**Background**

Small drone builders fit out multicopters for fire brigades, which use them to carry an extinguisher to a fire that a crew cannot reach quickly. They need a bare six-rotor folding frame from a catalogue, and add their own motors, electronics and batteries. We expect to sell 200 frames a year.

**Goals**

- Carry a 5 kg payload. With two battery packs it makes a load of 100 N, up to 130 mm tall.
- Take six 22 inch (559 mm) propellers, with at least 50 mm between neighbouring tips.
- Fold by hand without tools or loose parts. A freed arm with a 0.45 kg motor must not fall.
- Folded, without motors and propellers, stand on an 800 by 600 mm half pallet and under 600 mm high.
- Let a broken arm be changed with ordinary hand keys and no drilling.

**Constraints**

- Bare frame: 3.86 kg. Take-off mass: up to 18 kg.
- Proof thrust: 100 N at each motor. A hand may push as hard on an arm's end, in flight position or folded.
- Landing at 2 g, also while drifting sideways on ground with friction 0.5, without tipping over.
- At least 250 mm clear under the load, for equipment hung there.
- Motors: M3 or M4 screws on circles of 25 to 45 mm. Three leads per motor, up to 4.5 mm thick, must be shielded along the arm.
- Flight controller: M3 holes on a 58 mm square. Distribution board: M3 on a 30.5 mm square. Satellite mast: M4 on an 18 mm square. Battery straps: 25 mm wide.
- Used outdoors in rain, hose spray and soot.
- Making cost, bought parts included: at most 800 euros, for a catalogue price near 1,600 euros.

---

**Sizing the star**

In a regular hexagon, neighbouring rotors stand as far apart as each stands from the centre. Propellers of 559 mm with 50 mm between tips need 609 mm. I take 625 mm, which leaves 66 mm.

The arm's worst load is the 100 N proof thrust. Hover at 18 kg needs only 29 N per rotor. With a fold 200 mm from the centre, the lever is 425 mm and the moment 42.5 N m.

A single hub plate would be light and simple, but 42.5 N m across a 46 mm wide tip of 2.28 mm sheet gives over 1,000 MPa. So I use two plates 48 mm apart with a milled root block between them at each arm. The moment becomes a push and pull of about 850 N in the planes of the sheets. Two dowels set each block on the lower plate, one in a hole and one in a slot, so that pitch errors cannot jam them.

Carbon laminate of the same thickness would save about 0.4 kg on plates and deck. The cost limit decides against it, at the expense of the mass target: they are laser-cut 6061-T6.

**Which way to fold**

Arms that fold sideways keep their full length in plan and lie across each other. Arms that fold up would be driven against their locks by thrust. Folding down avoids both: thrust presses the arm onto a solid stop, and the lock carries only downward loads.

Folding down sets the height. The pod's end is 459.5 mm from the pivot, so I put the pivot 467.5 mm above the ground. An arm hanging at 90 degrees then clears the ground by 8 mm. The two arms over the legs come to rest on the skid tees at 73 degrees.

The pivot is 17.5 mm below the arm's axis and the stop pads are centred 7.5 mm above it. That 25 mm lever turns 42.5 N m into 1,700 N. Half of it bends each side of the 5 mm pivot pin: 850 N × 5.65 mm / 12 mm³ = 400 MPa. The bored, threaded end is weaker, 850 N × 5.35 mm / 10.4 mm³ = 440 MPa, and the pull of the pivot's springs adds 130 MPa there. Mild steel would yield, so the pin is 42CrMo4, bought quenched and tempered with 750 MPa yield.

**A lock without rattle, and an arm that stays put**

A round bolt in a hole needs clearance, and the 425 mm arm magnifies it 17 times over that 25 mm lever. I use a flat cross pin instead, drawn up by a spring behind two hooks on the root block. The faces lean 7 degrees, so 1.5 mm of extra rise takes up 0.18 mm of slack. With two rubbing faces, the wedge holds itself down to friction of about 0.06.

A hand pressing 100 N on the pod puts 1,700 N on the wedge faces: 1,700 / (2 × 9 × 3 mm) = 31 MPa. The cross pin is C45 key steel. Pressing the button by 3.75 mm, to the end of its travel, frees the arm, and on the way up bevels push the pin down until it snaps home.

The freed arm must not drop. A 0.45 kg motor at 425 mm pulls 1.9 N m, and the arm itself brings this to about 2.4 N m. Five nested disc springs squeeze the pivot with 1,625 N. On two dry bush flanges with a mean radius of 4.2 mm and friction 0.3, that holds 1,625 × 0.3 × 4.2 × 2 = 4.1 N m. Three springs would hold 2.45 N m, a margin of only 2 %, which a propeller left on uses up. The pivot's end screw adjusts it.

**Arms that can be changed**

The arms are 30 mm carbon tubes with 1.5 mm walls. At the socket's mouth the thrust gives 37.3 N m / 912 mm³ = 41 MPa. A 25 mm tube with the same wall would also be strong enough, but only 56 % as stiff.

Bonded ends would be lighter, but a broken tube would then scrap its fittings. Socket and pod therefore have split clamps, and small peg screws stand in ready-drilled holes to set the motor face true. An outer ply of glass and sealed ends keep wet carbon away from aluminium.

The leads run from the hub through root block, socket and tube, then up through a window in the pod. The narrowest place is an 18 by 8.5 mm slot in the block, where three 4.5 mm leads lie side by side.

**Landing sideways**

With friction 0.5, the frame tips if its centre of mass is higher than twice the half-track. Vertical legs under the mounts would stand about 125 mm out and allow only 250 mm, below the tray itself. Splaying them 25 degrees puts the skids 327 mm out and allows 654 mm, above the whole frame. Lengthwise, 500 mm skids allow nearly 500 mm, and the lower plate is at 459 mm.

At 2 g, 18 kg puts about 180 N on each skid, and drift adds 90 N sideways. At the mount's outer screws that makes 72 N m. The 2.28 mm hub plate would fail at once, so a separate 10 mm leg plate takes the moment into the root block at 80 MPa. All 353 N on one skid gives slightly less. The worst is the whole load on the trailing skid while drifting: 353 N × 184 mm + 177 N × 432 mm = 141 N m, and 141 N m / 900 mm³ = 157 MPa. A 7.94 mm plate would see about 250 MPa and bend.

The tray hangs on four posts. A 100 N push on a folded arm reaches its edge through a lever of 425 to 175 mm, as about 240 N. That is 60 N a post on average, but the push lands 77 mm off centre, so the nearer two take about 80 N and 165 MPa.

**Making 200 a year**

Root blocks, sockets and pods are needed 1,200 times a year each. Casting tools for three shapes would weigh heavily on an 800 euro frame, and the fits would still need machining, so I mill them from bar. Flat pieces are laser-cut, pivot pins turned, tubes bought to length and drilled. Only the rubber skid caps need a mould. Aluminium is anodised.

**Order of assembly**

Spacers, root blocks, leg plates, post feet, leg mounts and posts go onto the lower plate while the hub is open. Upper plate and deck close it. Legs and tray follow. Each arm is built on the bench, hung on its pivot and adjusted for drag. The greased lock pin, spring and button go in last. To change a tube, two pinch screws and three pegs come out with hex keys.

**Check against the brief**

- Payload and tray load: met. 100 N at the tray's centre gives about 60 MPa, twice that at 2 g, against the aluminium's yield of 240 MPa. Height over the tray is about 147 mm at the worst place, beside the leg mounts, for a load of 130 mm.
- Propeller gap: met, 66 mm.
- Folding without tools or loose parts: met. The thumb force to free a wedge after load, perhaps 30 N, is to be tested.
- Freed arm stays up: to be tested in the wet. Dry, the pivot holds 4.1 N m against 2.4 N m, so friction may fall from 0.3 to 0.18.
- Folded size: met, 726 by 500 by 514 mm within 800 by 600 by 600 mm. Motors 45 mm tall would widen it to about 812 mm, so a fitted-out aircraft needs a wider bay.
- Arm change: met for the bare frame. On a fitted-out drone the motor leads must be drawn out of the tube first.
- Frame mass: missed. It is about 4.37 kg by estimate, against 3.86 kg, mostly the price of aluminium plates. Carbon plates, deck and tray, glass-faced, sealed and held by stainless screws like the tubes, would bring it to about 3.82 kg, to be weighed: will the buyer pay for them, or take the heavier frame?
- Take-off mass: not shown. Tray load, motors and this frame make 17.3 kg, and propellers, electronics and leads have to be added up against the 0.7 kg left.
- Proof thrust: to be tested on every arm. By calculation the tube sees 41 MPa and the pivot pin, with five springs, up to 570 of its 750 MPa.
- Hand on an arm: to be tested in flight position, where I estimate 340 MPa in the lock pin and 210 MPa in the hooks. Folded, the tray posts hold by calculation, and their feet are to be tested.
- Tipping: met by calculation. With 10.2 kg centred at 358 mm and the rest no higher than the motors' tops at 543 mm, the centre of mass stays under 440 mm, and the skids allow nearly 500 mm.
- Landing: to be tested. By calculation the leg plate holds with both skids down, at 80 MPa, and with the whole load on the trailing skid while drifting, at 157 MPa. Whether leg mount and tube also bear a landing on one skid is to be tested.
- Clearance under the tray: met, 289 mm below its screw heads, where 250 mm is asked.
- Motor, board, mast, strap and lead fits: met. Motor slots span 25 to 45 mm circles, hole squares are 58, 30.5 and 18 mm, strap slots 26 mm, and three leads fill 13.5 of 18 mm.
- Rain, spray and soot: to be tested. The lock needs its grease, while the pivot must stay dry of it. If soot clogs the one or smears the other, the joint needs a cover.
- Making cost: not costed. Quotes for made and bought parts must be summed before release and held to 800 euros.

The button has no second catch. Thrust holds the arm on its stop even with the lock open, but a landing at 2 g pulls it down with 4.8 N m, more than the drag holds. So a rim milled on the socket stands round the button, as high as its head, to keep sleeves, straps and leaning hands off it. It is 20 mm wide inside, which lets a thumb in but not a 25 mm strap. Whether a soft palm can still press the button far enough is to be tested. If it can, the rim must be raised or a second catch added.

**Open points**

Not yet in the model that follows:

- Carbon sheet: waits for the buyer's answer, which holds up release.

design.py (build123d, millimetres) builds the pieces and their assembly, and ends with product, the parts list, where each made piece names the folder of its shop programs. Its other words: bodies: what moves as one, the first standing still; joins: how the copies of a body hold; joints: a tree, each at 0 in the pose drawn; after: joints that move first; holds_by: the pair that keeps a setting, or hand, or load; flexible: thin and springy; stops: copies that meet at the end of a range; springs: their two ends; order: each copy with the way it comes from, and how far; show: about six seconds of the product at work; carries: the load of its use; yearly: how many are made in a year; spec: the ratings, loads, sizes and flows of such a product; drives: what moves each axis; tools: tool points with their payload. Part 1 of 2:

FILE: design.py
"""Folding six-arm airframe for a fire-fighting multicopter, as the frame kit is sold."""
import math

from build123d import *


# ---- Layout
ARMS = 6
MOTOR_R = 625  # centre to rotor axis
FOLD_R = 200  # centre to fold pivot
ARM_Z = 485  # height of the arm axes
HANG = 90  # the arms fold down
FOLD_ON_TRAY = 104.5  # pushed further in, they meet the tray's edge
FOLD_ON_LEG = 73.1  # the two arms over the legs lie down on the skid tees
SKID_X = 327  # half the track
LEG_ANGLE = 25

# ---- Roll-wrapped carbon tubes, ground to h9; an outer ply of glass parts them from the aluminium
TUBE_D = 30  # arms and legs
SKID_D = 25
TUBE_WALL, SKID_WALL = 1.5, 1
SKID_L = 500

# ---- Fasteners
M3, M4 = 3, 4
M3_CLEAR, M4_CLEAR = 3.4, 4.5
M3_SUNK_CLEAR, M3_SINK = 3.7, 6.72  # hole and countersink for ISO 10642
M4_HEAD_CLEAR = 8.5  # round the head of ISO 7380
DOWEL_D, DOWEL_L, DOWEL_FIT = 3, 6, 0.02  # ISO 2338; so much tight in the root block and free in the plate
DOWEL_SLOT_L, DOWEL_SLOT_W = 4, 3.05  # a block's first dowel places it; the second stands in a slot that points at the first, and only aims it
BREAK = 0.3  # lead-in of small bores and pins

# ---- Tube clamps, alike on socket, pod, leg mount and tee
SEAT_D = TUBE_D + 0.05  # for 30 mm tube, h9
SLEEVE_D = 34
LEAD_IN = 0.5
SLIT = 1.5
SLIT_SAW_D = 40  # the slit runs out on the saw's radius
SLIT_FLOOR = 13.5  # from the tube's axis
EAR_W, EAR_L, EAR_R = 12, 8, 2.5
EAR_OUT = 24.5  # tube axis to ear tip
PINCH_AT = 20.7  # tube axis to pinch screw
MILL_R, SMALL_MILL_R = 4.2, 2.5  # inside corners
# Peg screws are tapped into the sleeves and stand free in the tubes' holes: they set motor faces and skids true, and keep the tubes in.
PEG_HOLE, PEG_SPOT_D, PEG_SPOT_DEPTH = 3.1, 6, 0.3

# ---- Hub plates: 0.090 in sheet. They and the tray are aluminium, where some frames of the class have carbon laminate
LOWER_T = UPPER_T = 2.28
RIM_BREAK = 0.3  # chamfer round outline and windows on both faces, where hands and leads pass
HUB_GAP = 48
UPPER_R, LOWER_R = 156, 164
LOBE_TIP, UPPER_TIP_W, LOWER_TIP_W = 192, 46, 56
LOBE_ROOT, LOBE_ROOT_W = 140, 89
LOBE_CORNER_R, LOBE_BLEND_R = 3, 18
OPENING_R, OPENING_CORNER_R = 118, 8
TAB_IN, TAB_W, TAB_CORNER_R = 82, 28, 4  # tabs under the deck
MAST_SHELF = [(0, 117), (42, 79), (60, 110), (0, 135), (-60, 110), (-42, 79)]
MAST_SHELF_R = 16
MAST_Y, MAST_PITCH = 132, 18  # satellite mast
DECK_TIP, DECK_ROOT, DECK_ROOT_R, DECK_TIP_R = 98, 52, 14, 2
DECK_PITCH = 58  # flight controller
INNER_SPACER_R, OUTER_SPACER_R = 89, 139
SPACER_D = 5.5
SPACER_THREAD = 8
NOSE_W, NOSE_TIP, NOSE_NOTCH, NOSE_NOTCH_W = 64, 166, 152, 140
VENT_TRIANGLE = [(28, 0, 2.5), (52, -15, 2.5), (52, 15, 2.5)]
WIRE_SLOT_AT, WIRE_SLOT_L, WIRE_SLOT_W = (96, 87), 25, 14
BOARD_PITCH = 30.5  # distribution board

# ---- Tray (0.075 in sheet) and posts (7/16 in square bar)
TRAY_T, TRAY_X, TRAY_Y, TRAY_CORNER_R = 1.9, 118, 134, 4
TRAY_WAIST = [(TRAY_X, 58, 6), (106, 35, 45)]
STRAP_AT = [(95, 52), (57, 73), (0, 53)]
STRAP_L, STRAP_W, STRAP_PITCH = 26, 3.5, 7
TRAY_WINDOWS = [
    [(85, 60, 2), (78, 60, 2), (60, 34, 2), (74, 15, 2)],
    [(40, 52, 2), (32, 74, 2), (28, 52, 2)],
    [(50, 8, 2), (41, 21, 2), (15, 8, 2)],
]
TRAY_END_WINDOW = [(-18, 103, 2), (18, 103, 2), (0, 125, 2)]
POST_AT, POST_W, POST_L = (97.5, 110), 11.112, 162
POST_END, POST_RIB, POST_WINDOW_W = 8, 4, 7.5
POST_RIBS = [37, 70, 92, 125]
FOOT_T = 3.42  # 0.135 in sheet that carries a post's moment into the root block beside it
FOOT = [(158, 22.5, 6), (146, 22.5, 6), (133, -38.5, 9), (158, -38.5, 12)]  # x along that block's arm

# ---- Folding joint: x outward from the pivot, z from the arm's axis
JOINT_W = 44
BLOCK_BACK, BLOCK_FACE = -52, -6
BLOCK_SCREW_X, BLOCK_SCREW_Y, BLOCK_THREAD = (-48, -13), 16.5, 7.5
DOWEL_X, DOWEL_Y, DOWEL_DEPTH = -31, 18, 4
BLOCK_WEB = 1.5  # floor of the side panels, which carry the shear between the plates
SIDE_PANEL = [(-49, 11), (-41.5, 21), (-20.5, 21), (-10, 9), (-10, -9), (-18, -18), (-43.5, -18), (-49, -11)]
HOLLOW_W, HOLLOW_H, HOLLOW_R = 25, 42, 10
HOLLOW_END = -10
RAIL_WINDOW_X, RAIL_WINDOW_L, RAIL_WINDOW_W = -31, 20, 22
WIRE_WAY_W, WIRE_WAY_H, WIRE_WAY_Z, WIRE_WAY_FLARE = 18, 8.5, -7.5, 1  # close over the pivot, and under the pressed lock pin
LUG_R, LUG_TOP, LUG_CORNER_R = 6, -7, 2
LUG_LEAD_IN = 1
SOCKET_HEAD_X, SOCKET_TOP = 11, 22
SOCKET_HEAD_LOW = -4.5  # the wings reach down round the lock slots
SOCKET_WING_X, SOCKET_MOUTH = 6, 52
SOCKET_SEAT_END, SOCKET_WIRE_D = 12, 25
CAVITY_X, CAVITY_W, CAVITY_LOW, CAVITY_TOP = 9.8, 26, -12, 19.5
SADDLE_R = 3.5  # the leads bend over it when the arm is folded
STOP_LOW, STOP_HIGH, STOP_RELIEF = 5, 10, 0.5  # the stop pads lie level with the wedge, so that the arm cannot rock and pinch it
GUSSET = [(10, -19), (SOCKET_MOUTH, -8)]
SOCKET_EAR_X, SOCKET_PEG_X, SOCKET_SLIT_X = 45, 28, 29

# ---- Pivot with drag. Its end screw draws five nested disc springs (1,625 N) onto a keyed sleeve, which squeezes the
# socket's knuckle against the far lug. The two dry bush flanges then hold 4.1 N m (friction 0.3); a level arm with a
# 0.45 kg motor pulls 2.4 N m. So a freed arm does not fall, and a folded one stays where it is put.
PIVOT_Z = -17.5
PIVOT_D, PIVOT_PLAY, PIVOT_HEAD_D, HEAD_T = 5, 0.04, 10.5, 2
PIVOT_THREAD, PIVOT_DRAW = 8, 0.5  # the pin ends short of its washer, so that the screw sets the drag
PIVOT_MOUTH_D = 6  # lead-in of the far lug
DRIVER_SLOT_W, DRIVER_SLOT_DEPTH = 1.2, 1
KNUCKLE_W, KNUCKLE_R, KNUCKLE_FLAT = 32.6, 5.5, 7
HEEL_X, HEEL_Z = 1.5, PIVOT_Z - KNUCKLE_R  # swings clear of the block, so that a folded arm cannot lever on its pivot
BUSH_OD, BUSH_L, BUSH_FLANGE, BUSH_T = 7, 5, 11, 1
BUSH_PRESS = 0.05  # oversize as sold, for an H7 seat
BUSH_BORE = 5.1  # as sold; the seat closes it to 5 E10, which runs free on the plated pin
DRAG_D, DRAG_L, DRAG_FLANGE, DRAG_T = 7, 5.3, 14, 1.3
DRAG_PLAY, DRAG_FLOAT, DRAG_KEY_PLAY = 0.03, 0.3, 0.05  # in the lug's bore, behind the flange, and of its flat on the block
DISCS, DISC_OD, DISC_ID, DISC_T, DISC_CONE, DISC_SET = 5, 10, 5.2, 0.5, 0.25, 0.19  # DIN 2093 A 10, pressed by DISC_SET

# ---- Lock. A flat pin rides in slots of the socket, and a spring draws it up behind two hooks of the root block.
# Wedge faces, ramps and slots are greased at assembly (waterproof lithium grease, friction 0.1); the pivot stays dry.
LOCK_W, LOCK_H, LOCK_L, LOCK_CHAMFER = 5, 7.938, 46, 1  # drawn key steel
LOCK_TOP_CHAMFER = 1.6  # clears the slots' round corners, so that the pin lies flat on their walls through all its take-up
LOCK_Z, LOCK_STEP, LOCK_STEP_L = 9, 1, 25.6  # its middle is milled down to this height
LOCK_BOSS, LOCK_MOUTH_D = 5.2, 3.2  # left whole round the button's thread, and that thread's countersink
LOCK_FACE, LOCK_BEVEL = 5, 28  # height of its wedge faces, and slope of its lead-in
WEDGE, LAND = 7, 0.6  # flat on flat, self-locking down to friction 0.06
LOCK_PLAY, LOCK_SLOT_R, LOCK_TRAVEL = 0.1, 1.65, 4
LOCK_TAKE_UP = 1.5  # the wedge takes up 0.18 of slack, and as much of tightness with half of its 3 mm catch left
HOOK_Y, HOOK_W = 7.5, 9
HOOK_TOP, HOOK_NOTCH, HOOK_LOW, HOOK_TIP = 18.6, 12.4, 6, 9.5
HOOK_CROWN, HOOK_NOSE = 2, 16  # the back falls away under the swinging socket
HOOK_RAMP, HOOK_RISE, HOOK_RAMP_R = 18, 1.2, 15  # the ramp levels out to the nose, where the rising socket leans most
BUTTON_D, BUTTON_TOP, STEM_D = 8.5, 33, 4
BUTTON_RIM_R, BUTTON_RIM_W, BUTTON_RIM_BACK = 10, 2, 27.5  # lets a thumb in, but no 25 mm strap; its back stands clear over the upper plate
STEM_PLAY, STEM_THREAD = 0.1, 6.5
RELIEF_D, RELIEF_W = 2.3, 1.3
SPRING_D, SPRING_WIRE, SPRING_COILS, SPRING_FREE = 7, 0.7, 4.5, 15  # 10 N at rest, 17 N pressed
SPRING_SEAT_D, SPRING_SEAT = 7.4, 0.8

# ---- Motor pod: x outward from the rotor axis, z from the arm's axis
POD_R, POD_TOP, POD_BOTTOM = 34.5, 13, -12
POD_WALL, POD_DECK = 1.8, 2.5
POD_BACK, POD_BACK_W, POD_BACK_WALL = -45, 39, 2.5
POD_WAIST, POD_WAIST_R = (-36, 21), 20
POD_MOUTH = -80
POD_SEAT_END, POD_WIRE_D = -47, 18
POD_EAR_X, POD_PEG_X, POD_SLIT_X = -74, -63, -60
MOTOR_HOLE_D = 12
MOTOR_SLOTS, MOTOR_SLOT_W = 8, 4.2
MOTOR_CIRCLES, MOTOR_SHORT_CIRCLE = (25, 45), 31  # M3 or M4 motor screws on circles of 25 to 45
POD_WINDOW = [(-42, 9.5, 2), (-23, 11, 2)]
VENTS, VENT_X, VENT_PITCH, VENT_W, VENT_H, VENT_Z = 6, 2.5, 6.5, 3.5, 17, 0

# ---- Leg plate: 10 mm plate that carries the leg's whole moment into the root block over it
LEG_PLATE_T = 10
LEG_PLATE = [(102, 25, 4), (151, 33, 20), (191, 22, 4)]
LEG_PLATE_WINDOW = [(110, 12, 3), (134, 7, 3)]
LEG_PLATE_TIP = 182  # from here outward it carries little, and is milled as thin as a post's foot

# ---- Leg mount: z up the leg from the leg plate's underside, x outward
MOUNT_MOUTH, MOUNT_BASE, MOUNT_SEAT_END = -43, -17, -9
MOUNT_OUTLINE = [(EAR_OUT, 9.5, 3), (20, 14, 8), (20, 23.5, 4), (8, 23.5, 3), (2, 17.5, 8), (-6, 17.5, 8), (-11, 23.5, 3), (-21, 23.5, 4)]
MOUNT_SCREW_X, MOUNT_SCREW_Y, MOUNT_THREAD = (17, -15), 19, 7.5
MOUNT_WAY_D = 25
MOUNT_EAR_Z, MOUNT_SLIT_Z, MOUNT_BOLT_Z = -37, -32, -22.5
SPOT_D, SPOT_DEPTH = 9, 0.7

# ---- Skid tee: z up the leg from the skid's axis, y along the skid
TEE_TOP = 48
TEE_SEAT_END, TEE_WAY_D = 14, 20
TEE_SEAT_D = TUBE_D + 0.15  # wider than the skid's seat, so that the halves close on the skid before the leg stops them
TEE_SKID_D, TEE_SKID_SEAT_D, TEE_L = 28.5, SKID_D + 0.05, 50  # for 25 mm tube, h9
TEE_TAPER, TEE_TAPER_R = [(SLEEVE_D / 2, 11), (10, -4)], 12
TEE_BLEND_R = 2.5
TEE_SCREW_Z, TEE_PEG_Z = (18, 44), 33

# ---- Skid cap
CAP_L, CAP_MOUTH_D, CAP_END_D, CAP_EDGE_R = 28, 28, 34, 2
CAP_FLOOR, CAP_SQUEEZE = 4, 0.8
CAP_RIBS, CAP_RIB_R, CAP_RIB_H, CAP_RIB_L = 12, 1, 0.3, 20  # they grip when wet

# ---- What follows from the above
SLEEVE_R = SLEEVE_D / 2
LOWER_TOP = ARM_Z - HUB_GAP / 2
LOWER_Z = LOWER_TOP - LOWER_T
UPPER_Z = ARM_Z + HUB_GAP / 2
DECK_Z = UPPER_Z + UPPER_T
FOOT_Z = LOWER_Z - FOOT_T
TRAY_Z = FOOT_Z - POST_L - TRAY_T
CAP_SLOPE = math.atan((CAP_END_D - CAP_MOUTH_D) / 2 / CAP_L)
SKID_Z = CAP_END_D / 2 - CAP_EDGE_R * (math.tan(math.pi / 4 + CAP_SLOPE / 2) - 1)
LEG_PLATE_Z = LOWER_Z - LEG_PLATE_T
LEG_SPAN = (LEG_PLATE_Z - SKID_Z) / math.cos(math.radians(LEG_ANGLE))
MOUNT_X = SKID_X - LEG_SPAN * math.sin(math.radians(LEG_ANGLE))
LEG_L = LEG_SPAN + MOUNT_SEAT_END - TEE_SEAT_END
POD_X = MOTOR_R - FOLD_R
ARM_L = POD_X + POD_SEAT_END - SOCKET_SEAT_END
SPRING_Z = SOCKET_TOP - SPRING_SEAT
SPRING_L = BUTTON_TOP - HEAD_T - SPRING_Z
BUTTON_L = BUTTON_TOP - LOCK_Z
LOCK_LOW = LOCK_STEP - LOCK_H
SOCKET_BACK = BLOCK_FACE + STOP_RELIEF
PANEL_Y = HOLLOW_W / 2 + BLOCK_WEB
FLANGE_Y = KNUCKLE_W / 2 + BUSH_T
LUG_IN = {1: FLANGE_Y, -1: FLANGE_Y + DRAG_T + DRAG_FLOAT}
DRAG_FLAT = BLOCK_FACE + DRAG_KEY_PLAY
DISC_Y = FLANGE_Y + DRAG_L
PIVOT_HEAD_Y = DISC_Y + DISCS * DISC_T + DISC_CONE - DISC_SET
PIVOT_L = PIVOT_HEAD_Y + JOINT_W / 2 - PIVOT_DRAW
ARM_ANGLES = [360 / ARMS * k for k in range(ARMS)]
LEG_HEADINGS = ARM_ANGLES[::ARMS // 2]
SIDES = (1, -1)
BASE = (Align.CENTER, Align.CENTER, Align.MIN)


# ---- Sketch helpers
def polar(r, angle, across=0):
    a = math.radians(angle)
    return r * math.cos(a) - across * math.sin(a), r * math.sin(a) + across * math.cos(a)


def quartered(points):
    return sorted({(sx * x, sy * y) for x, y in points for sx in SIDES for sy in SIDES})


def mirrored(corners):
    """Half an outline and its mirror image about the sketch's x axis."""
    return [*corners, *[(x, -y, *r) for x, y, *r in reversed(corners)]]


def rounded(corners, radius=0):
    """An outline through corners (x, y) or (x, y, corner radius)."""
    area = sum(a[0] * b[1] - b[0] * a[1] for a, b in zip(corners, [*corners[1:], corners[0]]))
    with BuildSketch() as outline:
        Polygon(*[c[:2] for c in (corners if area > 0 else corners[::-1])], align=None)
        for x, y, *own in corners:
            if r := own[0] if own else radius:
                fillet(outline.vertices().sort_by_distance((x, y, 0))[0], r)
    return outline.sketch


def slot(length, width, at, angle=0):
    with BuildSketch() as outline:
        with Locations(at):
            SlotOverall(length, width, rotation=angle)
    return outline.sketch


def facing(at, way):
    return Location(Plane(at, z_dir=way))


def slit(first, last):
    """The saw's cut along a clamp, between two places of its arbor."""
    middle = [(a + b) / 2 for a, b in zip(first, last)]
    return slot(math.dist(first, last) + SLIT_SAW_D, SLIT_SAW_D, tuple(middle), 0 if first[1] == last[1] else 90)


SAW_AT = SLIT_FLOOR + SLIT_SAW_D / 2


def ear(x):
    """A pinch ear under a sleeve, from the side."""
    return rounded([(x - EAR_L / 2, -SLIT_FLOOR), (x - EAR_L / 2, -EAR_OUT, EAR_R), (x + EAR_L / 2, -EAR_OUT, EAR_R), (x + EAR_L / 2, -SLIT_FLOOR)])


def pinch_hole(x, z):
    """Clearance in the ear on -y, M3 in the ear on +y."""
    with BuildPart() as hole:
        with Locations(Plane.XZ * Pos(x, z)):
            Cylinder(M3 / 2, EAR_W)
            Cylinder(M3_CLEAR / 2, EAR_W / 2, align=BASE)
    return hole.part


def seat(mouth, depth, d=SEAT_D, lead_in=LEAD_IN):
    """A bore with its lead-in; the mouth's normal points into it."""
    with BuildPart() as bore:
        with Locations(mouth):
            Cylinder(d / 2, depth, align=BASE)
            Cone(d / 2 + lead_in, d / 2, lead_in, align=BASE)
    return bore.part


def flare(mouth, outline, size):
    """The chamfer round a slot; the mouth's normal points into it."""
    with BuildPart() as cone:
        with BuildSketch(mouth):
            add(outline)
            offset(amount=size)
        extrude(amount=size, taper=45)
    return cone.part


def peg_hole(spot):
    """A spot face, and M3 through the sleeve under it."""
    with BuildPart() as hole:
        with Locations(spot):
            Cylinder(PEG_SPOT_D / 2, M3, align=BASE)
            Cylinder(M3 / 2, 2 * M3)
    return hole.part


PEG_R = SLEEVE_R - PEG_SPOT_DEPTH
SOCKET_PEGS = [facing((SOCKET_PEG_X, s * PEG_R, 0), (0, s, 0)) for s in SIDES]
POD_PEG = Pos(POD_PEG_X, 0, PEG_R)
SKID_PEG = facing((PEG_SPOT_DEPTH - TEE_SKID_D / 2, 0, 0), (-1, 0, 0))  # on the tee's inner side
TEE_PEGS = [*[facing((s * PEG_R, 0, TEE_PEG_Z), (s, 0, 0)) for s in SIDES], SKID_PEG]


# ---- Hub
BLOCK_SCREWS = [polar(FOLD_R + x, a, s * BLOCK_SCREW_Y) for a in ARM_ANGLES for x in BLOCK_SCREW_X for s in SIDES]
INNER_SPACERS = [polar(INNER_SPACER_R, a) for a in ARM_ANGLES]
OUTER_SPACERS = [polar(OUTER_SPACER_R, a + 30) for a in ARM_ANGLES if a != 60]  # the mast takes the sixth place
POSTS = quartered([POST_AT])
DOWELS = [polar(FOLD_R + DOWEL_X, a, s * DOWEL_Y) for a in ARM_ANGLES for s in SIDES]
DOWEL_HOLES, DOWEL_SLOTS = DOWELS[::2], DOWELS[1::2]
MOUNT_SCREWS = quartered([(MOUNT_X + x, MOUNT_SCREW_Y) for x in MOUNT_SCREW_X])
LEG_PLATE_SCREWS, TIP_SCREWS = [quartered([(FOLD_R + x, BLOCK_SCREW_Y)]) for x in BLOCK_SCREW_X]
FOOT_SCREWS = [polar(FOLD_R + BLOCK_SCREW_X[0], a, s * BLOCK_SCREW_Y) for a in ARM_ANGLES if a not in LEG_HEADINGS for s in SIDES]
SPACERS = INNER_SPACERS + OUTER_SPACERS
LOWER_SCREWS = SPACERS + [p for p in BLOCK_SCREWS if abs(p[1]) > JOINT_W / 2 and p not in FOOT_SCREWS]


def hub_outline(radius, tip, noses=False):
    lobe = rounded(mirrored([(LOBE_ROOT, LOBE_ROOT_W / 2), (LOBE_TIP, tip / 2, LOBE_CORNER_R)]))
    with BuildSketch() as outline:
        Circle(radius)
        if noses:
            with Locations(*[(0, s * (NOSE_NOTCH + radius) / 2) for s in SIDES]):
                Rectangle(NOSE_NOTCH_W, radius - NOSE_NOTCH, mode=Mode.SUBTRACT)
            RectangleRounded(NOSE_W, 2 * NOSE_TIP, LOBE_CORNER_R)
        with PolarLocations(0, ARMS):
            add(lobe)
        fillet([v for v in outline.vertices() if abs(math.hypot(v.X, v.Y) - radius) < 1e-3], LOBE_BLEND_R)
        if noses:
            fillet([v for v in outline.vertices() if abs(abs(v.Y) - NOSE_NOTCH) < 1e-3], LOBE_CORNER_R)
    return outline.sketch


def upper_opening():
    with BuildSketch() as opening:
        Circle(OPENING_R)
        with PolarLocations(OPENING_R, ARMS):
            Rectangle(2 * (OPENING_R - TAB_IN), TAB_W, mode=Mode.SUBTRACT)
        add(rounded(MAST_SHELF), mode=Mode.SUBTRACT)
        corners = [(v.X, v.Y) for v in opening.vertices()]
        for x, y in corners:
            r = MAST_SHELF_R if abs(x) < 1 else OPENING_CORNER_R if math.hypot(x, y) > OPENING_R - 1 else TAB_CORNER_R
            fillet(opening.vertices().sort_by_distance((x, y, 0))[0], r)
    return opening.sketch


def rims(plate):
    """The edges of a plate's outline and windows on both faces, without its round holes."""
    return [edge for edge in plate.edges().filter_by(Plane.XY) if not edge.is_closed]


def upper_plate_blank():
    with BuildPart() as blank:
        with BuildSketch():
            add(hub_outline(UPPER_R, UPPER_TIP_W))
            add(upper_opening(), mode=Mode.SUBTRACT)
            with Locations(*INNER_SPACERS, (0, MAST_Y)):
                Circle(M3_CLEAR / 2, mode=Mode.SUBTRACT)
            with Locations((0, MAST_Y)), GridLocations(MAST_PITCH, MAST_PITCH, 2, 2):
                Circle(M4_CLEAR / 2, mode=Mode.SUBTRACT)
            with Locations(*BLOCK_SCREWS, *OUTER_SPACERS):
                Circle(M3_SUNK_CLEAR / 2, mode=Mode.SUBTRACT)
        extrude(amount=UPPER_T)
    return blank.part


def make_upper_plate():
    with BuildPart() as plate:
        add(upper_plate_blank())
        chamfer(rims(plate), RIM_BREAK)
        with Locations(*[(x, y, UPPER_T) for x, y in BLOCK_SCREWS + OUTER_SPACERS]):
            CounterSinkHole(M3_SUNK_CLEAR / 2, M3_SINK / 2, counter_sink_angle=90)
    return plate.part


def make_deck():
    corners = [c for a in ARM_ANGLES for c in ((*polar(DECK_TIP, a, -TAB_W / 2), DECK_TIP_R), (*polar(DECK_TIP, a, TAB_W / 2), DECK_TIP_R), (*polar(DECK_ROOT, a + 30), DECK_ROOT_R))]
    with BuildPart() as deck:
        with BuildSketch():
            add(rounded(corners))
            with GridLocations(DECK_PITCH, DECK_PITCH, 2, 2):
                Circle(M3_CLEAR / 2, mode=Mode.SUBTRACT)
        extrude(amount=UPPER_T)
        with Locations(*[(x, y, UPPER_T) for x, y in INNER_SPACERS]):
            CounterSinkHole(M3_SUNK_CLEAR / 2, M3_SINK / 2, counter_sink_angle=90)
    return deck.part


def lower_plate_blank():
    with BuildPart() as blank:
        with BuildSketch():
            add(hub_outline(LOWER_R, LOWER_TIP_W, noses=True))
            with PolarLocations(0, ARMS, start_angle=30):
                add(rounded(VENT_TRIANGLE), mode=Mode.SUBTRACT)
            with Locations(*quartered([WIRE_SLOT_AT])):
                SlotOverall(WIRE_SLOT_L, WIRE_SLOT_W, mode=Mode.SUBTRACT)
            with Locations(*BLOCK_SCREWS, *SPACERS, *quartered([(BOARD_PITCH / 2, BOARD_PITCH / 2)])):
                Circle(M3_CLEAR / 2, mode=Mode.SUBTRACT)
            for places, hole in ((POSTS, M4_CLEAR), (MOUNT_SCREWS, M4_HEAD_CLEAR)):
                with Locations(*places):
                    Circle(hole / 2, mode=Mode.SUBTRACT)
        extrude(amount=LOWER_T)
    return blank.part


def dowel_slots():
    return [slot(DOWEL_SLOT_L, DOWEL_SLOT_W, at, angle + 90) for at, angle in zip(DOWEL_SLOTS, ARM_ANGLES)]


def make_lower_plate():
    with BuildPart() as plate:
        add(lower_plate_blank())
        chamfer(rims(plate), RIM_BREAK)
        with BuildSketch():
            with Locations(*DOWEL_HOLES):
                Circle((DOWEL_D + DOWEL_FIT) / 2)
            add(dowel_slots())
        extrude(amount=LOWER_T, mode=Mode.SUBTRACT)
        chamfer(plate.edges(Select.LAST).group_by(Axis.Z)[-1], BREAK)
    return plate.part


def make_spacer():
    with BuildPart() as spacer:
        Cylinder(SPACER_D / 2, HUB_GAP, align=BASE)
        chamfer(spacer.edges().filter_by(GeomType.CIRCLE), BREAK)
        with Locations((0, 0, HUB_GAP), Rot(180, 0, 0)):
            Hole(M3 / 2, SPACER_THREAD)
    return spacer.part


def make_tray():
    side = mirrored([(TRAY_X, TRAY_Y, TRAY_CORNER_R), *TRAY_WAIST])
    straps = quartered([(x + s * STRAP_PITCH / 2, y) for x, y in STRAP_AT for s in SIDES])
    with BuildPart() as tray:
        with BuildSketch():
            add(rounded([*side, *[(-x, -y, r) for x, y, r in side]]))
            with Locations(*straps):  # for 25 mm battery straps
                SlotOverall(STRAP_L, STRAP_W, rotation=90, mode=Mode.SUBTRACT)
            for sy in SIDES:
                add(rounded([(x, sy * y, r) for x, y, r in TRAY_END_WINDOW]), mode=Mode.SUBTRACT)
                for sx in SIDES:
                    for window in TRAY_WINDOWS:
                        add(rounded([(sx * x, sy * y, r) for x, y, r in window]), mode=Mode.SUBTRACT)
            with Locations(*POSTS):
                Circle(M4_CLEAR / 2, mode=Mode.SUBTRACT)
        extrude(amount=TRAY_T)
    return tray.part


def post_windows():
    starts = [POST_END, *[z + POST_RIB / 2 for z in POST_RIBS]]
    ends = [*[z - POST_RIB / 2 for z in POST_RIBS], POST_L - POST_END]
    return [rounded(mirrored([(a, POST_WINDOW_W / 2), (b, POST_WINDOW_W / 2)]), SMALL_MILL_R) for a, b in zip(starts, ends)]


def make_post():
    with BuildPart() as post:
        Box(POST_L, POST_W, POST_W, align=(Align.MIN, Align.CENTER, Align.CENTER))
        with BuildSketch():
            add(post_windows())
        extrude(amount=POST_W, both=True, mode=Mode.SUBTRACT)
        with Locations(Plane.YZ, Plane.YZ.offset(POST_L)):
            Cylinder(M4 / 2, 2 * (POST_END + SMALL_MILL_R), mode=Mode.SUBTRACT)
    return post.part


def make_post_foot():
    with BuildPart() as foot:
        with BuildSketch():
            add(rounded(FOOT))
            with Locations(*[(FOLD_R + BLOCK_SCREW_X[0], s * BLOCK_SCREW_Y) for s in SIDES]):
                Circle(M3_CLEAR / 2, mode=Mode.SUBTRACT)
            with Locations(polar(POST_AT[0], -ARM_ANGLES[1], POST_AT[1])):
                Circle(M4_CLEAR / 2, mode=Mode.SUBTRACT)
        extrude(amount=FOOT_T)
    return foot.part


# ---- Folding joint
def lug_outline():
    return rounded([(BLOCK_FACE, LUG_TOP), (BLOCK_FACE, PIVOT_Z - LUG_R), (LUG_R, PIVOT_Z - LUG_R, LUG_R), (LUG_R, LUG_TOP, LUG_CORNER_R)])


def wedge_face(z):
    """The face that lock pin and hooks share, at a height over the pin's land."""
    return LOCK_W / 2 - (z + LOCK_FACE) * math.tan(math.radians(WEDGE))


def hook_corners():
    """The hook's underside from its root to its nose: notch, wedge face, land, ramp."""
    edge = wedge_face(HOOK_LOW - LOCK_Z)
    knee = edge + LAND + HOOK_RISE / math.tan(math.radians(HOOK_RAMP))
    return [(BLOCK_FACE, HOOK_NOTCH, SMALL_MILL_R), (wedge_face(HOOK_NOTCH - LOCK_Z), HOOK_NOTCH, SMALL_MILL_R), (edge, HOOK_LOW), (edge + LAND, HOOK_LOW),
            (knee, HOOK_LOW + HOOK_RISE, HOOK_RAMP_R), (HOOK_TIP, HOOK_LOW + HOOK_RISE)]


def hook_outline():
    root = BLOCK_FACE - 1
    return rounded([(root, HOOK_LOW), (BLOCK_FACE, HOOK_LOW), *hook_corners(), (HOOK_TIP, HOOK_NOSE), (HOOK_CROWN, HOOK_TOP), (root, HOOK_TOP)])


def block_hollow():
    return rounded(mirrored([(s * HOLLOW_W / 2, HOLLOW_H / 2) for s in SIDES]), HOLLOW_R)


def rail_window():
    return rounded(mirrored([(RAIL_WINDOW_X + s * RAIL_WINDOW_L / 2, RAIL_WINDOW_W / 2) for s in SIDES]), MILL_R)


def wire_way():
    return slot(WIRE_WAY_W, WIRE_WAY_H, (0, WIRE_WAY_Z))


def make_root_block():
    with BuildPart() as block:
        with Locations((BLOCK_BACK, 0, 0)):
            Box(BLOCK_FACE - BLOCK_BACK, JOINT_W, HUB_GAP, align=(Align.MIN, Align.CENTER, Align.CENTER))
        for s in SIDES:
            with BuildSketch(Plane.XZ.offset(-s * JOINT_W / 2)):
                add(lug_outline())
            extrude(amount=s * (JOINT_W / 2 - LUG_IN[s]))
            with BuildSketch():  # lead-in of the fork
                add(rounded([(LUG_R, s * LUG_IN[s]), (LUG_R - LUG_LEAD_IN, s * LUG_IN[s]), (LUG_R, s * (LUG_IN[s] + LUG_LEAD_IN))]))
            extrude(amount=-HUB_GAP, mode=Mode.SUBTRACT)
            with BuildSketch(Plane.XZ.offset(s * HOOK_Y)):
                add(hook_outline())
            extrude(amount=HOOK_W / 2, both=True)
            with BuildSketch(Plane.XZ.offset(s * PANEL_Y)):
                add(rounded(SIDE_PANEL, MILL_R))
            extrude(amount=s * JOINT_W, mode=Mode.SUBTRACT)
        with BuildSketch(Plane.YZ.offset(BLOCK_BACK)):
            add(block_hollow())
        extrude(amount=HOLLOW_END - BLOCK_BACK, mode=Mode.SUBTRACT)
        with BuildSketch():
            add(rail_window())
        extrude(amount=HUB_GAP, both=True, mode=Mode.SUBTRACT)
        with BuildSketch(Plane.YZ.offset(HOLLOW_END)):  # way for the motor leads
            add(wire_way())
        extrude(amount=BLOCK_FACE - HOLLOW_END, mode=Mode.SUBTRACT)
        for x, s in ((HOLLOW_END, 1), (BLOCK_FACE, -1)):
            add(flare(Plane((x, 0, 0), x_dir=(0, s, 0), z_dir=(s, 0, 0)), wire_way(), WIRE_WAY_FLARE), mode=Mode.SUBTRACT)
        for y, s in ((JOINT_W / 2, 1), (LUG_IN[-1], -1)):  # the near lug guides the drag sleeve, the far one the pin
            add(seat(facing((0, -y, PIVOT_Z), (0, s, 0)), JOINT_W / 2 - LUG_IN[-1], DRAG_D, BREAK), mode=Mode.SUBTRACT)
        with Locations(facing((0, LUG_IN[1], PIVOT_Z), (0, 1, 0))):
            Cylinder(PIVOT_D / 2, JOINT_W, align=BASE, mode=Mode.SUBTRACT)
            Cone(PIVOT_MOUTH_D / 2, PIVOT_D / 2, BREAK, align=BASE, mode=Mode.SUBTRACT)
        with Locations(Pos(0, 0, HUB_GAP / 2), Pos(0, 0, -HUB_GAP / 2) * Rot(180, 0, 0)):
            with Locations(*[(x, s * BLOCK_SCREW_Y) for x in BLOCK_SCREW_X for s in SIDES]):
                Hole(M3 / 2, BLOCK_THREAD)
        for s in SIDES:
            add(seat(Pos(DOWEL_X, s * DOWEL_Y, -HUB_GAP / 2), DOWEL_DEPTH, DOWEL_D - DOWEL_FIT, BREAK), mode=Mode.SUBTRACT)
    return block.part


def socket_side():
    """The socket from the side: back with its stop pad, knuckle, heel and gusset."""
    pad = [(SOCKET_BACK, STOP_HIGH), (BLOCK_FACE, STOP_HIGH), (BLOCK_FACE, STOP_LOW), (SOCKET_BACK, STOP_LOW)]
    return rounded([(SOCKET_BACK, SOCKET_TOP), *pad, (SOCKET_BACK, HEEL_Z, KNUCKLE_R), (HEEL_X, HEEL_Z), (*GUSSET[0], MILL_R), GUSSET[1], (SOCKET_MOUTH, SOCKET_TOP)])


def socket_section(low):
    """Round on top, with flat flanks down to the gussets."""
    with BuildSketch() as section:
        Circle(SLEEVE_R)
        Rectangle(SLEEVE_D, -low, align=(Align.CENTER, Align.MAX))
    return section.sketch


def socket_cavity(top=CAVITY_TOP):
    return rounded([(s * CAVITY_W / 2, z) for s, z in ((1, CAVITY_LOW), (1, top), (-1, top), (-1, CAVITY_LOW))], SMALL_MILL_R)


def knuckle_flat():
    """The seat of a bush's flange, open to the back and the heel."""
    x, z, far = KNUCKLE_FLAT, PIVOT_Z + KNUCKLE_FLAT, 3 * KNUCKLE_FLAT
    return rounded([(x, z), (x - far, z), (x - far, z - far), (x, z - far)], MILL_R)


def lock_slot():
    low, high = LOCK_Z + LOCK_LOW - LOCK_TRAVEL, LOCK_Z + LOCK_STEP + LOCK_TAKE_UP
    half = (LOCK_W + LOCK_PLAY) / 2
    return rounded([(half, low), (half, high), (-half, high), (-half, low)], LOCK_SLOT_R)


def button_rim():
    """A ring from the sleeve up to the button's top; behind the socket it is cut free of the upper plate."""
    low = SLEEVE_R - 1
    with BuildPart() as rim:
        with Locations((0, 0, low)):
            Cylinder(BUTTON_RIM_R + BUTTON_RIM_W, BUTTON_TOP - low, align=BASE)
            Cylinder(BUTTON_RIM_R, BUTTON_TOP - low, align=BASE, mode=Mode.SUBTRACT)
        chamfer(rim.edges().group_by(Axis.Z)[-1], BREAK)
        with Locations((SOCKET_BACK, 0, BUTTON_RIM_BACK)):
            Box(JOINT_W, JOINT_W, HUB_GAP, align=(Align.MAX, Align.CENTER, Align.MAX), mode=Mode.SUBTRACT)
    return rim.part


SADDLE = Axis((SOCKET_BACK + SADDLE_R, 0, CAVITY_LOW - SADDLE_R), (0, -1, 0))


def make_arm_socket():
    with BuildPart() as socket:
        with BuildSketch(Plane.YZ.offset(BLOCK_FACE)):
            add(socket_section(-EAR_OUT))
        extrude(amount=SOCKET_MOUTH - BLOCK_FACE)
        with Locations((BLOCK_FACE, 0, SOCKET_HEAD_LOW)):  # head: a hood over the hooks, and wings that guide the lock pin
            for end, width in ((SOCKET_HEAD_X, SLEEVE_D), (SOCKET_WING_X, JOINT_W)):
                Box(end - BLOCK_FACE, width, SOCKET_TOP - SOCKET_HEAD_LOW, align=(Align.MIN, Align.CENTER, Align.MIN))
        with BuildSketch(Plane.XZ):
            add(socket_side())
        extrude(amount=JOINT_W, both=True, mode=Mode.INTERSECT)
        with BuildSketch(Plane.YZ.offset(SOCKET_HEAD_X)):  # sleeve, with a flat spine along the slit
            Circle(SLEEVE_R)
            Rectangle(EAR_W, SLEEVE_R, align=(Align.CENTER, Align.MAX))
        extrude(amount=SOCKET_MOUTH - SOCKET_HEAD_X)
        with BuildSketch(Plane.XZ):
            add(ear(SOCKET_EAR_X))
        extrude(amount=EAR_W / 2, both=True)
        add(button_rim())
        with BuildSketch(Plane.YZ.offset(BLOCK_FACE)):  # room for the hooks and the lock pin
            add(socket_cavity())
        extrude(amount=CAVITY_X - BLOCK_FACE, mode=Mode.SUBTRACT)
        with BuildSketch(Plane.YZ.offset(SADDLE.position.X)):
            add(socket_cavity(SOCKET_HEAD_LOW))
        revolve(axis=SADDLE, revolution_arc=90, mode=Mode.SUBTRACT)
        add(seat(Plane((SOCKET_MOUTH, 0, 0), z_dir=(-1, 0, 0)), SOCKET_MOUTH - SOCKET_SEAT_END), mode=Mode.SUBTRACT)
        with Locations(Plane.YZ.offset(CAVITY_X - LEAD_IN)):
            Cylinder(SOCKET_WIRE_D / 2, SOCKET_MOUTH, align=BASE, mode=Mode.SUBTRACT)
        with BuildSketch(Plane.XZ):
            add(lock_slot())
        extrude(amount=JOINT_W, both=True, mode=Mode.SUBTRACT)
        for s, spot in zip(SIDES, SOCKET_PEGS):
            add(flare(Plane((0, s * JOINT_W / 2, 0), x_dir=(s, 0, 0), z_dir=(0, -s, 0)), lock_slot(), BREAK), mode=Mode.SUBTRACT)
            with BuildSketch(Plane.XZ.offset(s * KNUCKLE_W / 2)):
                add(knuckle_flat())
            extrude(amount=s * JOINT_W, mode=Mode.SUBTRACT)
            add(seat(facing((0, s * KNUCKLE_W / 2, PIVOT_Z), (0, -s, 0)), KNUCKLE_W, BUSH_OD, BREAK), mode=Mode.SUBTRACT)
            add(peg_hole(spot), mode=Mode.SUBTRACT)
        with BuildSketch(Plane.XZ):
            add(slit((SOCKET_SLIT_X, -SAW_AT), (SOCKET_MOUTH, -SAW_AT)))
        extrude(amount=SLIT / 2, both=True, mode=Mode.SUBTRACT)
        add(pinch_hole(SOCKET_EAR_X, -PINCH_AT), mode=Mode.SUBTRACT)
        with Locations((0, 0, SOCKET_TOP)):
            Hole(SPRING_SEAT_D / 2, SPRING_SEAT)
        add(seat(facing((0, 0, SPRING_Z), (0, 0, -1)), SPRING_Z, STEM_D + STEM_PLAY, BREAK), mode=Mode.SUBTRACT)
    return socket.part


def make_pivot_pin():
    with BuildPart() as pin:
        Cylinder(PIVOT_HEAD_D / 2, HEAD_T, align=BASE)
        Cylinder((PIVOT_D - PIVOT_PLAY) / 2, PIVOT_L, align=(Align.CENTER, Align.CENTER, Align.MAX))
        rims = pin.edges().filter_by(GeomType.CIRCLE).sort_by(Axis.Z)
        chamfer([rims[0], rims[-1]], BREAK)
        with Locations(Pos(0, 0, -PIVOT_L) * Rot(180, 0, 0)):
            Hole(M3 / 2, PIVOT_THREAD)
        with Locations((0, 0, HEAD_T)):
            Box(PIVOT_HEAD_D, DRIVER_SLOT_W, 2 * DRIVER_SLOT_DEPTH, mode=Mode.SUBTRACT)
    return pin.part


def drag_profile():
    """(radius, z) from the end that the springs press to the flange's face, which is at z = 0."""
    r = (DRAG_D - DRAG_PLAY) / 2
    return [(r - BREAK, DRAG_L), (r, DRAG_L - BREAK), (r, DRAG_T), (DRAG_FLANGE / 2, DRAG_T), (DRAG_FLANGE / 2, BREAK), (DRAG_FLANGE / 2 - BREAK, 0)]


def make_drag_sleeve():
    with BuildPart() as sleeve:
        with BuildSketch(Plane.XZ):
            add(rounded([(PIVOT_D / 2, 0), (PIVOT_D / 2, DRAG_L - BREAK), (PIVOT_D / 2 + BREAK, DRAG_L), *drag_profile()]))
        revolve(axis=Axis.Z)
        split(bisect_by=Plane.YZ.offset(DRAG_FLAT))  # this flat lies on the root block and keeps the sleeve from turning
    return sleeve.part


def lock_plan():
    """The lock pin from above, with a lead-in at each end."""
    x, y = LOCK_W / 2, LOCK_L / 2
    return rounded(mirrored([(x, y - LOCK_CHAMFER), (x - LOCK_CHAMFER, y), (LOCK_CHAMFER - x, y), (-x, y - LOCK_CHAMFER)]))


def lock_catch():
    """The lock pin's top under a hook, from the inner side outward: bevel, land and wedge face."""
    crest = wedge_face(0) - LAND
    return [(-LOCK_W / 2, -(crest + LOCK_W / 2) * math.tan(math.radians(LOCK_BEVEL))), (crest, 0), (wedge_face(0), 0), (LOCK_W / 2, -LOCK_FACE)]


def make_lock_pin():
    with BuildPart() as pin:
        with Locations((0, 0, LOCK_LOW)):
            Box(LOCK_W, LOCK_L, LOCK_H, align=BASE)
        chamfer(pin.edges().filter_by(Axis.Y).group_by(Axis.Z)[0], LOCK_CHAMFER)
        chamfer(pin.edges().filter_by(Axis.Y).group_by(Axis.Z)[-1], LOCK_TOP_CHAMFER)
        with BuildSketch():
            add(lock_plan())
        extrude(amount=LOCK_H, both=True, mode=Mode.INTERSECT)
        Box(LOCK_W, LOCK_STEP_L, LOCK_STEP, align=BASE, mode=Mode.SUBTRACT)
        for s in SIDES:
            with BuildSketch(Plane.XZ.offset(s * LOCK_BOSS / 2)):
                add(rounded([*lock_catch(), (LOCK_W / 2, LOCK_STEP), (-LOCK_W / 2, LOCK_STEP)]))
            extrude(amount=s * (LOCK_STEP_L - LOCK_BOSS) / 2, mode=Mode.SUBTRACT)
        CounterSinkHole(M3 / 2, LOCK_MOUTH_D / 2, counter_sink_angle=90)
    return pin.part


def button_profile():
    """(radius, z) from the threaded tip to the top of the head; the shoulder is at z = 0."""
    under = BUTTON_L - HEAD_T
    return [(M3 / 2 - BREAK, -STEM_THREAD), (M3 / 2, BREAK - STEM_THREAD), (M3 / 2, -RELIEF_W), (RELIEF_D / 2, -RELIEF_W), (RELIEF_D / 2, 0), (STEM_D / 2, 0),
            (STEM_D / 2, under), (BUTTON_D / 2, under), (BUTTON_D / 2, BUTTON_L - BREAK), (BUTTON_D / 2 - BREAK, BUTTON_L)]


def make_button():
    with BuildPart() as button:
        with BuildSketch(Plane.XZ):
            add(rounded([(0, -STEM_THREAD), *button_profile(), (0, BUTTON_L)]))
        revolve(axis=Axis.Z)
        with Locations((0, 0, BUTTON_L)):
            Box(BUTTON_D, DRIVER_SLOT_W, 2 * DRIVER_SLOT_DEPTH, mode=Mode.SUBTRACT)
    return button.part


def make_lock_spring():
    with BuildPart() as spring:
        Cylinder(SPRING_D / 2, SPRING_L, align=BASE)
        Hole(SPRING_D / 2 - SPRING_WIRE)
    return spring.part


# ---- Motor pod
def pod_outline(wall=0, back_wall=0):
    """Teardrop in plan; with walls, the hollow under the motor face."""
    (x, y), r = POD_WAIST, POD_R - wall
    touch = math.degrees(math.atan2(y - wall, x) - math.acos(r / math.hypot(x, y - wall)))
    back, half = POD_BACK + back_wall, POD_BACK_W / 2 - wall
    with BuildSketch() as outline:
        with BuildLine():
            Polyline(polar(r, touch), (x, y - wall), (back, half), (back, -half), (x, wall - y), polar(r, -touch))
            ThreePointArc(polar(r, -touch), (r, 0), polar(r, touch))
        make_face()
        fillet(outline.vertices().group_by(Axis.X)[1], POD_WAIST_R / (2 if wall else 1))
        if wall:
            fillet(outline.vertices().group_by(Axis.X)[0], MILL_R)
    return outline.sketch


def motor_slots():
    slots = []
    for k in range(MOTOR_SLOTS):
        angle = 360 / MOTOR_SLOTS * k
        inner, outer = MOTOR_CIRCLES[0] / 2, (MOTOR_SHORT_CIRCLE if angle == 180 else MOTOR_CIRCLES[1]) / 2
        slots.append(slot(outer - inner + MOTOR_SLOT_W, MOTOR_SLOT_W, polar((inner + outer) / 2, angle), angle))
    return slots


def pod_vents():
    return [slot(VENT_H, VENT_W, (VENT_X + (k - (VENTS - 1) / 2) * VENT_PITCH, VENT_Z), 90) for k in range(VENTS)]


def clamp_section():
    """A sleeve with the web that its pinch ear is cut from, along -y."""
    with BuildSketch() as section:
        Circle(SLEEVE_R)
        Rectangle(EAR_W, EAR_OUT, align=(Align.CENTER, Align.MAX))
        fillet([v for v in section.vertices() if abs(abs(v.X) - EAR_W / 2) < 1e-3 and v.Y > -SLEEVE_R], MILL_R)
    return section.sketch


def clamp_side(ear_at, first, last):
    """What stays of that section from the side: the sleeve, a flat spine and the ear."""
    with BuildSketch() as side:
        add(rounded(mirrored([(first, SLEEVE_R), (last, SLEEVE_R)])))
        add(ear(ear_at))
    return side.sketch


def clamp(ear_at, first, last):
    """A sleeve along x with its ear underneath."""
    with BuildPart() as sleeve:
        with BuildSketch(Plane.YZ.offset(first)):
            add(clamp_section())
        extrude(amount=last - first)
        with BuildSketch(Plane.XZ):
            add(clamp_side(ear_at, first, last))
        extrude(amount=SLEEVE_D, both=True, mode=Mode.INTERSECT)
        for s in SIDES:  # flats for the screw's head
            with Locations((ear_at, s * (EAR_W + SLEEVE_R) / 2, -(SLEEVE_R + EAR_OUT) / 2)):
                Box(EAR_L, SLEEVE_R, EAR_OUT - SLEEVE_R, mode=Mode.SUBTRACT)
    return sleeve.part


def make_motor_pod():
    with BuildPart() as pod:
        with BuildSketch(Plane.XY.offset(POD_BOTTOM)):
            add(pod_outline())
        extrude(amount=POD_TOP - POD_BOTTOM)
        with BuildSketch(Plane.XY.offset(POD_BOTTOM)):
            add(pod_outline(POD_WALL, POD_BACK_WALL))
        extrude(amount=POD_TOP - POD_DECK - POD_BOTTOM, mode=Mode.SUBTRACT)
        with BuildSketch(Plane.XY.offset(POD_TOP)):
            Circle(MOTOR_HOLE_D / 2)
            add(motor_slots())
            add(rounded(mirrored(POD_WINDOW)))
        extrude(amount=-POD_DECK, mode=Mode.SUBTRACT)
        with BuildSketch(Plane.XZ):
            add(pod_vents())
        extrude(amount=POD_R + 1, both=True, mode=Mode.SUBTRACT)
        add(clamp(POD_EAR_X, POD_MOUTH, POD_BACK))
        add(seat(Plane.YZ.offset(POD_MOUTH), POD_SEAT_END - POD_MOUTH), mode=Mode.SUBTRACT)
        with Locations(Plane.YZ.offset(POD_MOUTH)):  # way for the motor leads
            Cylinder(POD_WIRE_D / 2, -POD_MOUTH, align=BASE, mode=Mode.SUBTRACT)
        with BuildSketch(Plane.XZ):
            add(slit((POD_MOUTH, -SAW_AT), (POD_SLIT_X, -SAW_AT)))
        extrude(amount=SLIT / 2, both=True, mode=Mode.SUBTRACT)
        add(pinch_hole(POD_EAR_X, -PINCH_AT), mode=Mode.SUBTRACT)
        add(peg_hole(POD_PEG), mode=Mode.SUBTRACT)
    return pod.part


# ---- Landing gear
MOUNT_FACE = Plane(Rot(0, LEG_ANGLE, 0))  # lies under the leg plate
MOUNT_CLAMP = Rot(0, -90, 0)  # x of the clamp runs up the leg, its ear points outward
LEG_PLATE_HOLES = [(hole, [(x, y) for x, y in places if x > 0]) for hole, places in ((M3_CLEAR, LEG_PLATE_SCREWS + TIP_SCREWS), (M4_CLEAR, MOUNT_SCREWS))]


def leg_plate_blank():
    with BuildPart() as blank:
        with BuildSketch():
            add(rounded(mirrored(LEG_PLATE)))
            add(rounded(mirrored(LEG_PLATE_WINDOW)), mode=Mode.SUBTRACT)
        extrude(amount=LEG_PLATE_T)
    return blank.part


def make_leg_plate():
    with BuildPart() as plate:
        add(leg_plate_blank())
        with Locations((LEG_PLATE_TIP, 0, 0)):
            Box(JOINT_W, 2 * JOINT_W, LEG_PLATE_T - FOOT_T, align=(Align.MIN, Align.CENTER, Align.MIN), mode=Mode.SUBTRACT)
        for hole, places in LEG_PLATE_HOLES:
            with Locations(*places):
                Hole(hole / 2)
    return plate.part


def make_leg_mount():
    with BuildPart() as mount:
        with BuildSketch(Plane.XY.offset(MOUNT_BASE)):
            add(rounded(mirrored(MOUNT_OUTLINE)))
        extrude(amount=-2 * MOUNT_BASE)
        split(bisect_by=MOUNT_FACE, keep=Keep.BOTTOM)
        with Locations(MOUNT_CLAMP):
            add(clamp(MOUNT_EAR_Z, MOUNT_MOUTH, MOUNT_BASE))
            add(pinch_hole(MOUNT_EAR_Z, -PINCH_AT), mode=Mode.SUBTRACT)
        add(seat(Plane.XY.offset(MOUNT_MOUTH), MOUNT_SEAT_END - MOUNT_MOUTH), mode=Mode.SUBTRACT)
        Cylinder(MOUNT_WAY_D / 2, -2 * MOUNT_MOUTH, mode=Mode.SUBTRACT)
        with BuildSketch(Plane.XZ):
            add(slit((SAW_AT, MOUNT_MOUTH), (SAW_AT, MOUNT_SLIT_Z)))
        extrude(amount=SLIT / 2, both=True, mode=Mode.SUBTRACT)
        with Locations(*[Plane((0, s * SLEEVE_R, MOUNT_BOLT_Z), z_dir=(0, s, 0)) for s in SIDES]):
            CounterBoreHole(M3_CLEAR / 2, SPOT_D / 2, SPOT_DEPTH, SLEEVE_R)
        with Locations(MOUNT_FACE), Locations(*[(x, s * MOUNT_SCREW_Y) for x in MOUNT_SCREW_X for s in SIDES]):
            Hole(M4 / 2, MOUNT_THREAD)
    return mount.part


def tee_web(low):
    """The web with the four pinch ears, seen across the skid."""
    (lower, upper), out = TEE_SCREW_Z, TEE_L / 2
    half = [(out, low), (out, lower + EAR_L / 2, EAR_R), (SLEEVE_R, lower + EAR_L / 2, SMALL_MILL_R), (SLEEVE_R, upper - EAR_L / 2, SMALL_MILL_R),
            (out, upper - EAR_L / 2, EAR_R), (out, TEE_TOP, EAR_R)]
    return rounded([*half, *[(-y, z, *r) for y, z, *r in reversed(half)]])

def tee_blank():
    """The tee's outside."""
    knee, foot = TEE_TAPER
    with BuildPart() as tee:
        with BuildSketch(Plane.YZ):
            add(rounded([(0, TEE_TOP), (SLEEVE_R, TEE_TOP), (*knee, TEE_TAPER_R), foot, (0, foot[1])]))
        revolve(axis=Axis.Z)
        with Locations(Plane.XZ):
            Cylinder(TEE_SKID_D / 2, TEE_L, rotation=(0, 0, -90))
        fillet(tee.edges().filter_by(GeomType.BSPLINE), TEE_BLEND_R)
        with BuildSketch(Plane.YZ):
            add(tee_web(0))
        extrude(amount=EAR_W / 2, both=True)
    return tee.part


TEE_SCREWS = [(s * PINCH_AT, z) for s in SIDES for z in TEE_SCREW_Z]


def make_skid_tee():
    with BuildPart() as tee:
        add(tee_blank())
        add(seat(Plane((0, 0, TEE_TOP), z_dir=(0, 0, -1)), TEE_TOP - TEE_SEAT_END, TEE_SEAT_D), mode=Mode.SUBTRACT)
        Cylinder(TEE_WAY_D / 2, TEE_TOP, align=BASE, mode=Mode.SUBTRACT)
        for s in SIDES:
            add(seat(Plane((0, s * TEE_L / 2, 0), z_dir=(0, -s, 0)), TEE_L / 2, TEE_SKID_SEAT_D), mode=Mode.SUBTRACT)
        Box(SLIT, 2 * TEE_L, 2 * TEE_TOP, align=BASE, mode=Mode.SUBTRACT)
        with Locations(Rot(0, 0, 90)):
            for y, z in TEE_SCREWS:
                add(pinch_hole(y, z), mode=Mode.SUBTRACT)
        for spot in TEE_PEGS:
            add(peg_hole(spot), mode=Mode.SUBTRACT)
    return tee.part


def make_skid_cap():
    bore = (SKID_D - CAP_SQUEEZE) / 2
    with BuildPart() as cap:
        with BuildSketch(Plane.XZ):
            add(rounded([(0, 0), (CAP_END_D / 2, 0, CAP_EDGE_R), (CAP_MOUTH_D / 2, CAP_L), (bore + LEAD_IN, CAP_L), (bore, CAP_L - 2 * LEAD_IN), (bore, CAP_FLOOR), (0, CAP_FLOOR)]))
        revolve(axis=Axis.Z)
        with Locations((0, 0, CAP_FLOOR)), PolarLocations(bore + CAP_RIB_R - CAP_RIB_H, CAP_RIBS):
            Cone(CAP_RIB_R, CAP_RIB_R - CAP_RIB_H / 2, CAP_RIB_L, align=BASE)
    return cap.part


# ---- Bought parts
def tube(d, wall, length, holes):
    """Carbon tube along x, with holes (x, direction) for its pegs and bolts."""
    with BuildPart() as stock:
        with BuildSketch(Plane.YZ):
            Circle(d / 2)
            Circle(d / 2 - wall, mode=Mode.SUBTRACT)
        extrude(amount=length)
        with Locations(*[facing((x, 0, 0), way) for x, way in holes]):
            Cylinder(PEG_HOLE / 2, d, align=BASE, mode=Mode.SUBTRACT)
    return stock.part


def make_arm_tube():
    return tube(TUBE_D, TUBE_WALL, ARM_L, [*[(SOCKET_PEG_X - SOCKET_SEAT_END, (0, s, 0)) for s in SIDES], (ARM_L + POD_PEG_X - POD_SEAT_END, (0, 0, 1))])


def make_leg_tube():
    return tube(TUBE_D, TUBE_WALL, LEG_L, [hole for s in SIDES for hole in ((TEE_PEG_Z - TEE_SEAT_END, (0, 0, s)), (LEG_L + MOUNT_BOLT_Z - MOUNT_SEAT_END, (0, s, 0)))])


def make_skid_tube():
    return tube(SKID_D, SKID_WALL, SKID_L - 2 * CAP_FLOOR, [(SKID_L / 2 - CAP_FLOOR, (0, 1, 0))])


def screw(d, length, head, key, key_depth):
    """A socket screw from its head's half section (radius, z)."""
    tip = 0.12 * d
    with BuildPart() as part:
        with BuildSketch(Plane.XZ):
            add(rounded([(0, -length), (d / 2 - tip, -length), (d / 2, tip - length), *head, (0, head[-1][1])]))
        revolve(axis=Axis.Z)
        with BuildSketch(Plane.XY.offset(head[-1][1])):
            RegularPolygon(key / 2, 6, major_radius=False)
        extrude(amount=-key_depth, mode=Mode.SUBTRACT)
    return part.part


def make_cap_screw(length):  # ISO 4762 M3
    return screw(M3, length, [(1.5, 0), (2.75, 0), (2.75, 2.7), (2.5, 3)], 2.5, 1.6)


def make_sunk_screw(length):  # ISO 10642 M3
    return screw(M3, length, [(1.5, -1.86), (M3_SINK / 2, 0)], 2, 1.3)


def make_button_screw(d, length):  # ISO 7380
    r, high = 0.95 * d, 0.55 * d
    return screw(d, length, [(d / 2, 0), (r, 0), (r, 0.15 * high), (0.75 * r, 0.8 * high, d / 2), (0.45 * r, high)], {M3: 2, M4: 2.5}[d], 0.6 * high)


def make_lock_nut():  # ISO 10511 M3
    with BuildPart() as nut:
        with BuildSketch():
            RegularPolygon(2.75, 6, major_radius=False)
        extrude(amount=2.4)
        Cylinder(2.6, 4, align=BASE)
        Hole(M3 / 2)
    return nut.part


WASHER_D, WASHER_T = 7, 0.5  # ISO 7089 M3
LARGE_WASHER_D, LARGE_WASHER_T = 9, 0.8  # ISO 7093 M3


def make_washer(d, thickness):
    with BuildPart() as washer:
        Cylinder(d / 2, thickness, align=BASE)
        Hole(1.6)
    return washer.part


def make_dowel():
    with BuildPart() as dowel:
        Cylinder(DOWEL_D / 2, DOWEL_L, align=BASE)
        chamfer(dowel.edges().filter_by(GeomType.CIRCLE), BREAK)
    return dowel.part


def make_disc_spring():
    """Unloaded, with its inner edge on z = 0; the outer edge of a stack reaches DISC_SET into the head that presses it."""
    with BuildPart() as disc:
        with BuildSketch(Plane.XZ):
            add(rounded([(DISC_ID / 2, 0), (DISC_OD / 2, DISC_CONE), (DISC_OD / 2, DISC_CONE + DISC_T), (DISC_ID / 2, DISC_T)]))
        revolve(axis=Axis.Z)
    return disc.part


def make_bush():
    with BuildPart() as bush:
        with Locations((0, 0, BUSH_T - BUSH_L)):
            Cylinder((BUSH_OD + BUSH_PRESS) / 2, BUSH_L, align=BASE)
        chamfer(bush.edges().sort_by(Axis.Z)[0], BREAK)
        Cylinder(BUSH_FLANGE / 2, BUSH_T, align=BASE)
        Hole(BUSH_BORE / 2)
    return bush.part


# ---- Places
DOWN = Rot(180, 0, 0)
JOINTS = [Rot(0, 0, a) * Pos(FOLD_R, 0, ARM_Z) for a in ARM_ANGLES]
PODS = [j * Pos(POD_X, 0, 0) for j in JOINTS]
TEES = [Rot(0, 0, a) * Pos(SKID_X, 0, SKID_Z) * Rot(0, -LEG_ANGLE, 0) for a in LEG_HEADINGS]
MOUNTS = [t * Pos(0, 0, LEG_SPAN) for t in TEES]
ARM_SCREWS = [facing((x, -EAR_W / 2, -PINCH_AT), (0, -1, 0)) for x in (SOCKET_EAR_X, POD_X + POD_EAR_X)]
LEG_SCREWS = [facing((PINCH_AT, -EAR_W / 2, LEG_SPAN + MOUNT_EAR_Z), (0, -1, 0)), *[facing((EAR_W / 2, y, z), (1, 0, 0)) for y, z in TEE_SCREWS]]
SPOT_FACES = [facing((0, s * (SLEEVE_R - SPOT_DEPTH), MOUNT_BOLT_Z), (0, s, 0)) for s in SIDES]
ARM_PEGS = [*SOCKET_PEGS, Pos(POD_X, 0, 0) * POD_PEG]
PINCH_SCREWS = [j * p for j in JOINTS for p in ARM_SCREWS] + [t * p for t in TEES for p in LEG_SCREWS]
PEGS = [j * p for j in JOINTS for p in ARM_PEGS] + [t * p for t in TEES for p in TEE_PEGS]
FEET = [Rot(0, 0, a) * (Pos(0, 0, FOOT_Z) if a % 180 < 90 else Pos(0, 0, LOWER_Z) * DOWN) for a in ARM_ANGLES if a not in LEG_HEADINGS]


def on_pivot(side, y):
    """So far to that side along the pivot's axis, facing outward."""
    return Pos(0, side * y, PIVOT_Z) * Rot(-side * 90, 0, 0)


if __name__ == "__main__":
    root_block, socket, pod, arm_tube = make_root_block(), make_arm_socket(), make_motor_pod(), make_arm_tube()
    pivot_pin, bush, drag_sleeve, disc_spring = make_pivot_pin(), make_bush(), make_drag_sleeve(), make_disc_spring()
    lock_pin, button, spring, dowel = make_lock_pin(), make_button(), make_lock_spring(), make_dowel()
    spacer, post, foot, mount, tee, cap = make_spacer(), make_post(), make_post_foot(), make_leg_mount(), make_skid_tee(), make_skid_cap()
    leg_plate, leg_tube, skid_tube, nut = make_leg_plate(), make_leg_tube(), make_skid_tube(), make_lock_nut()
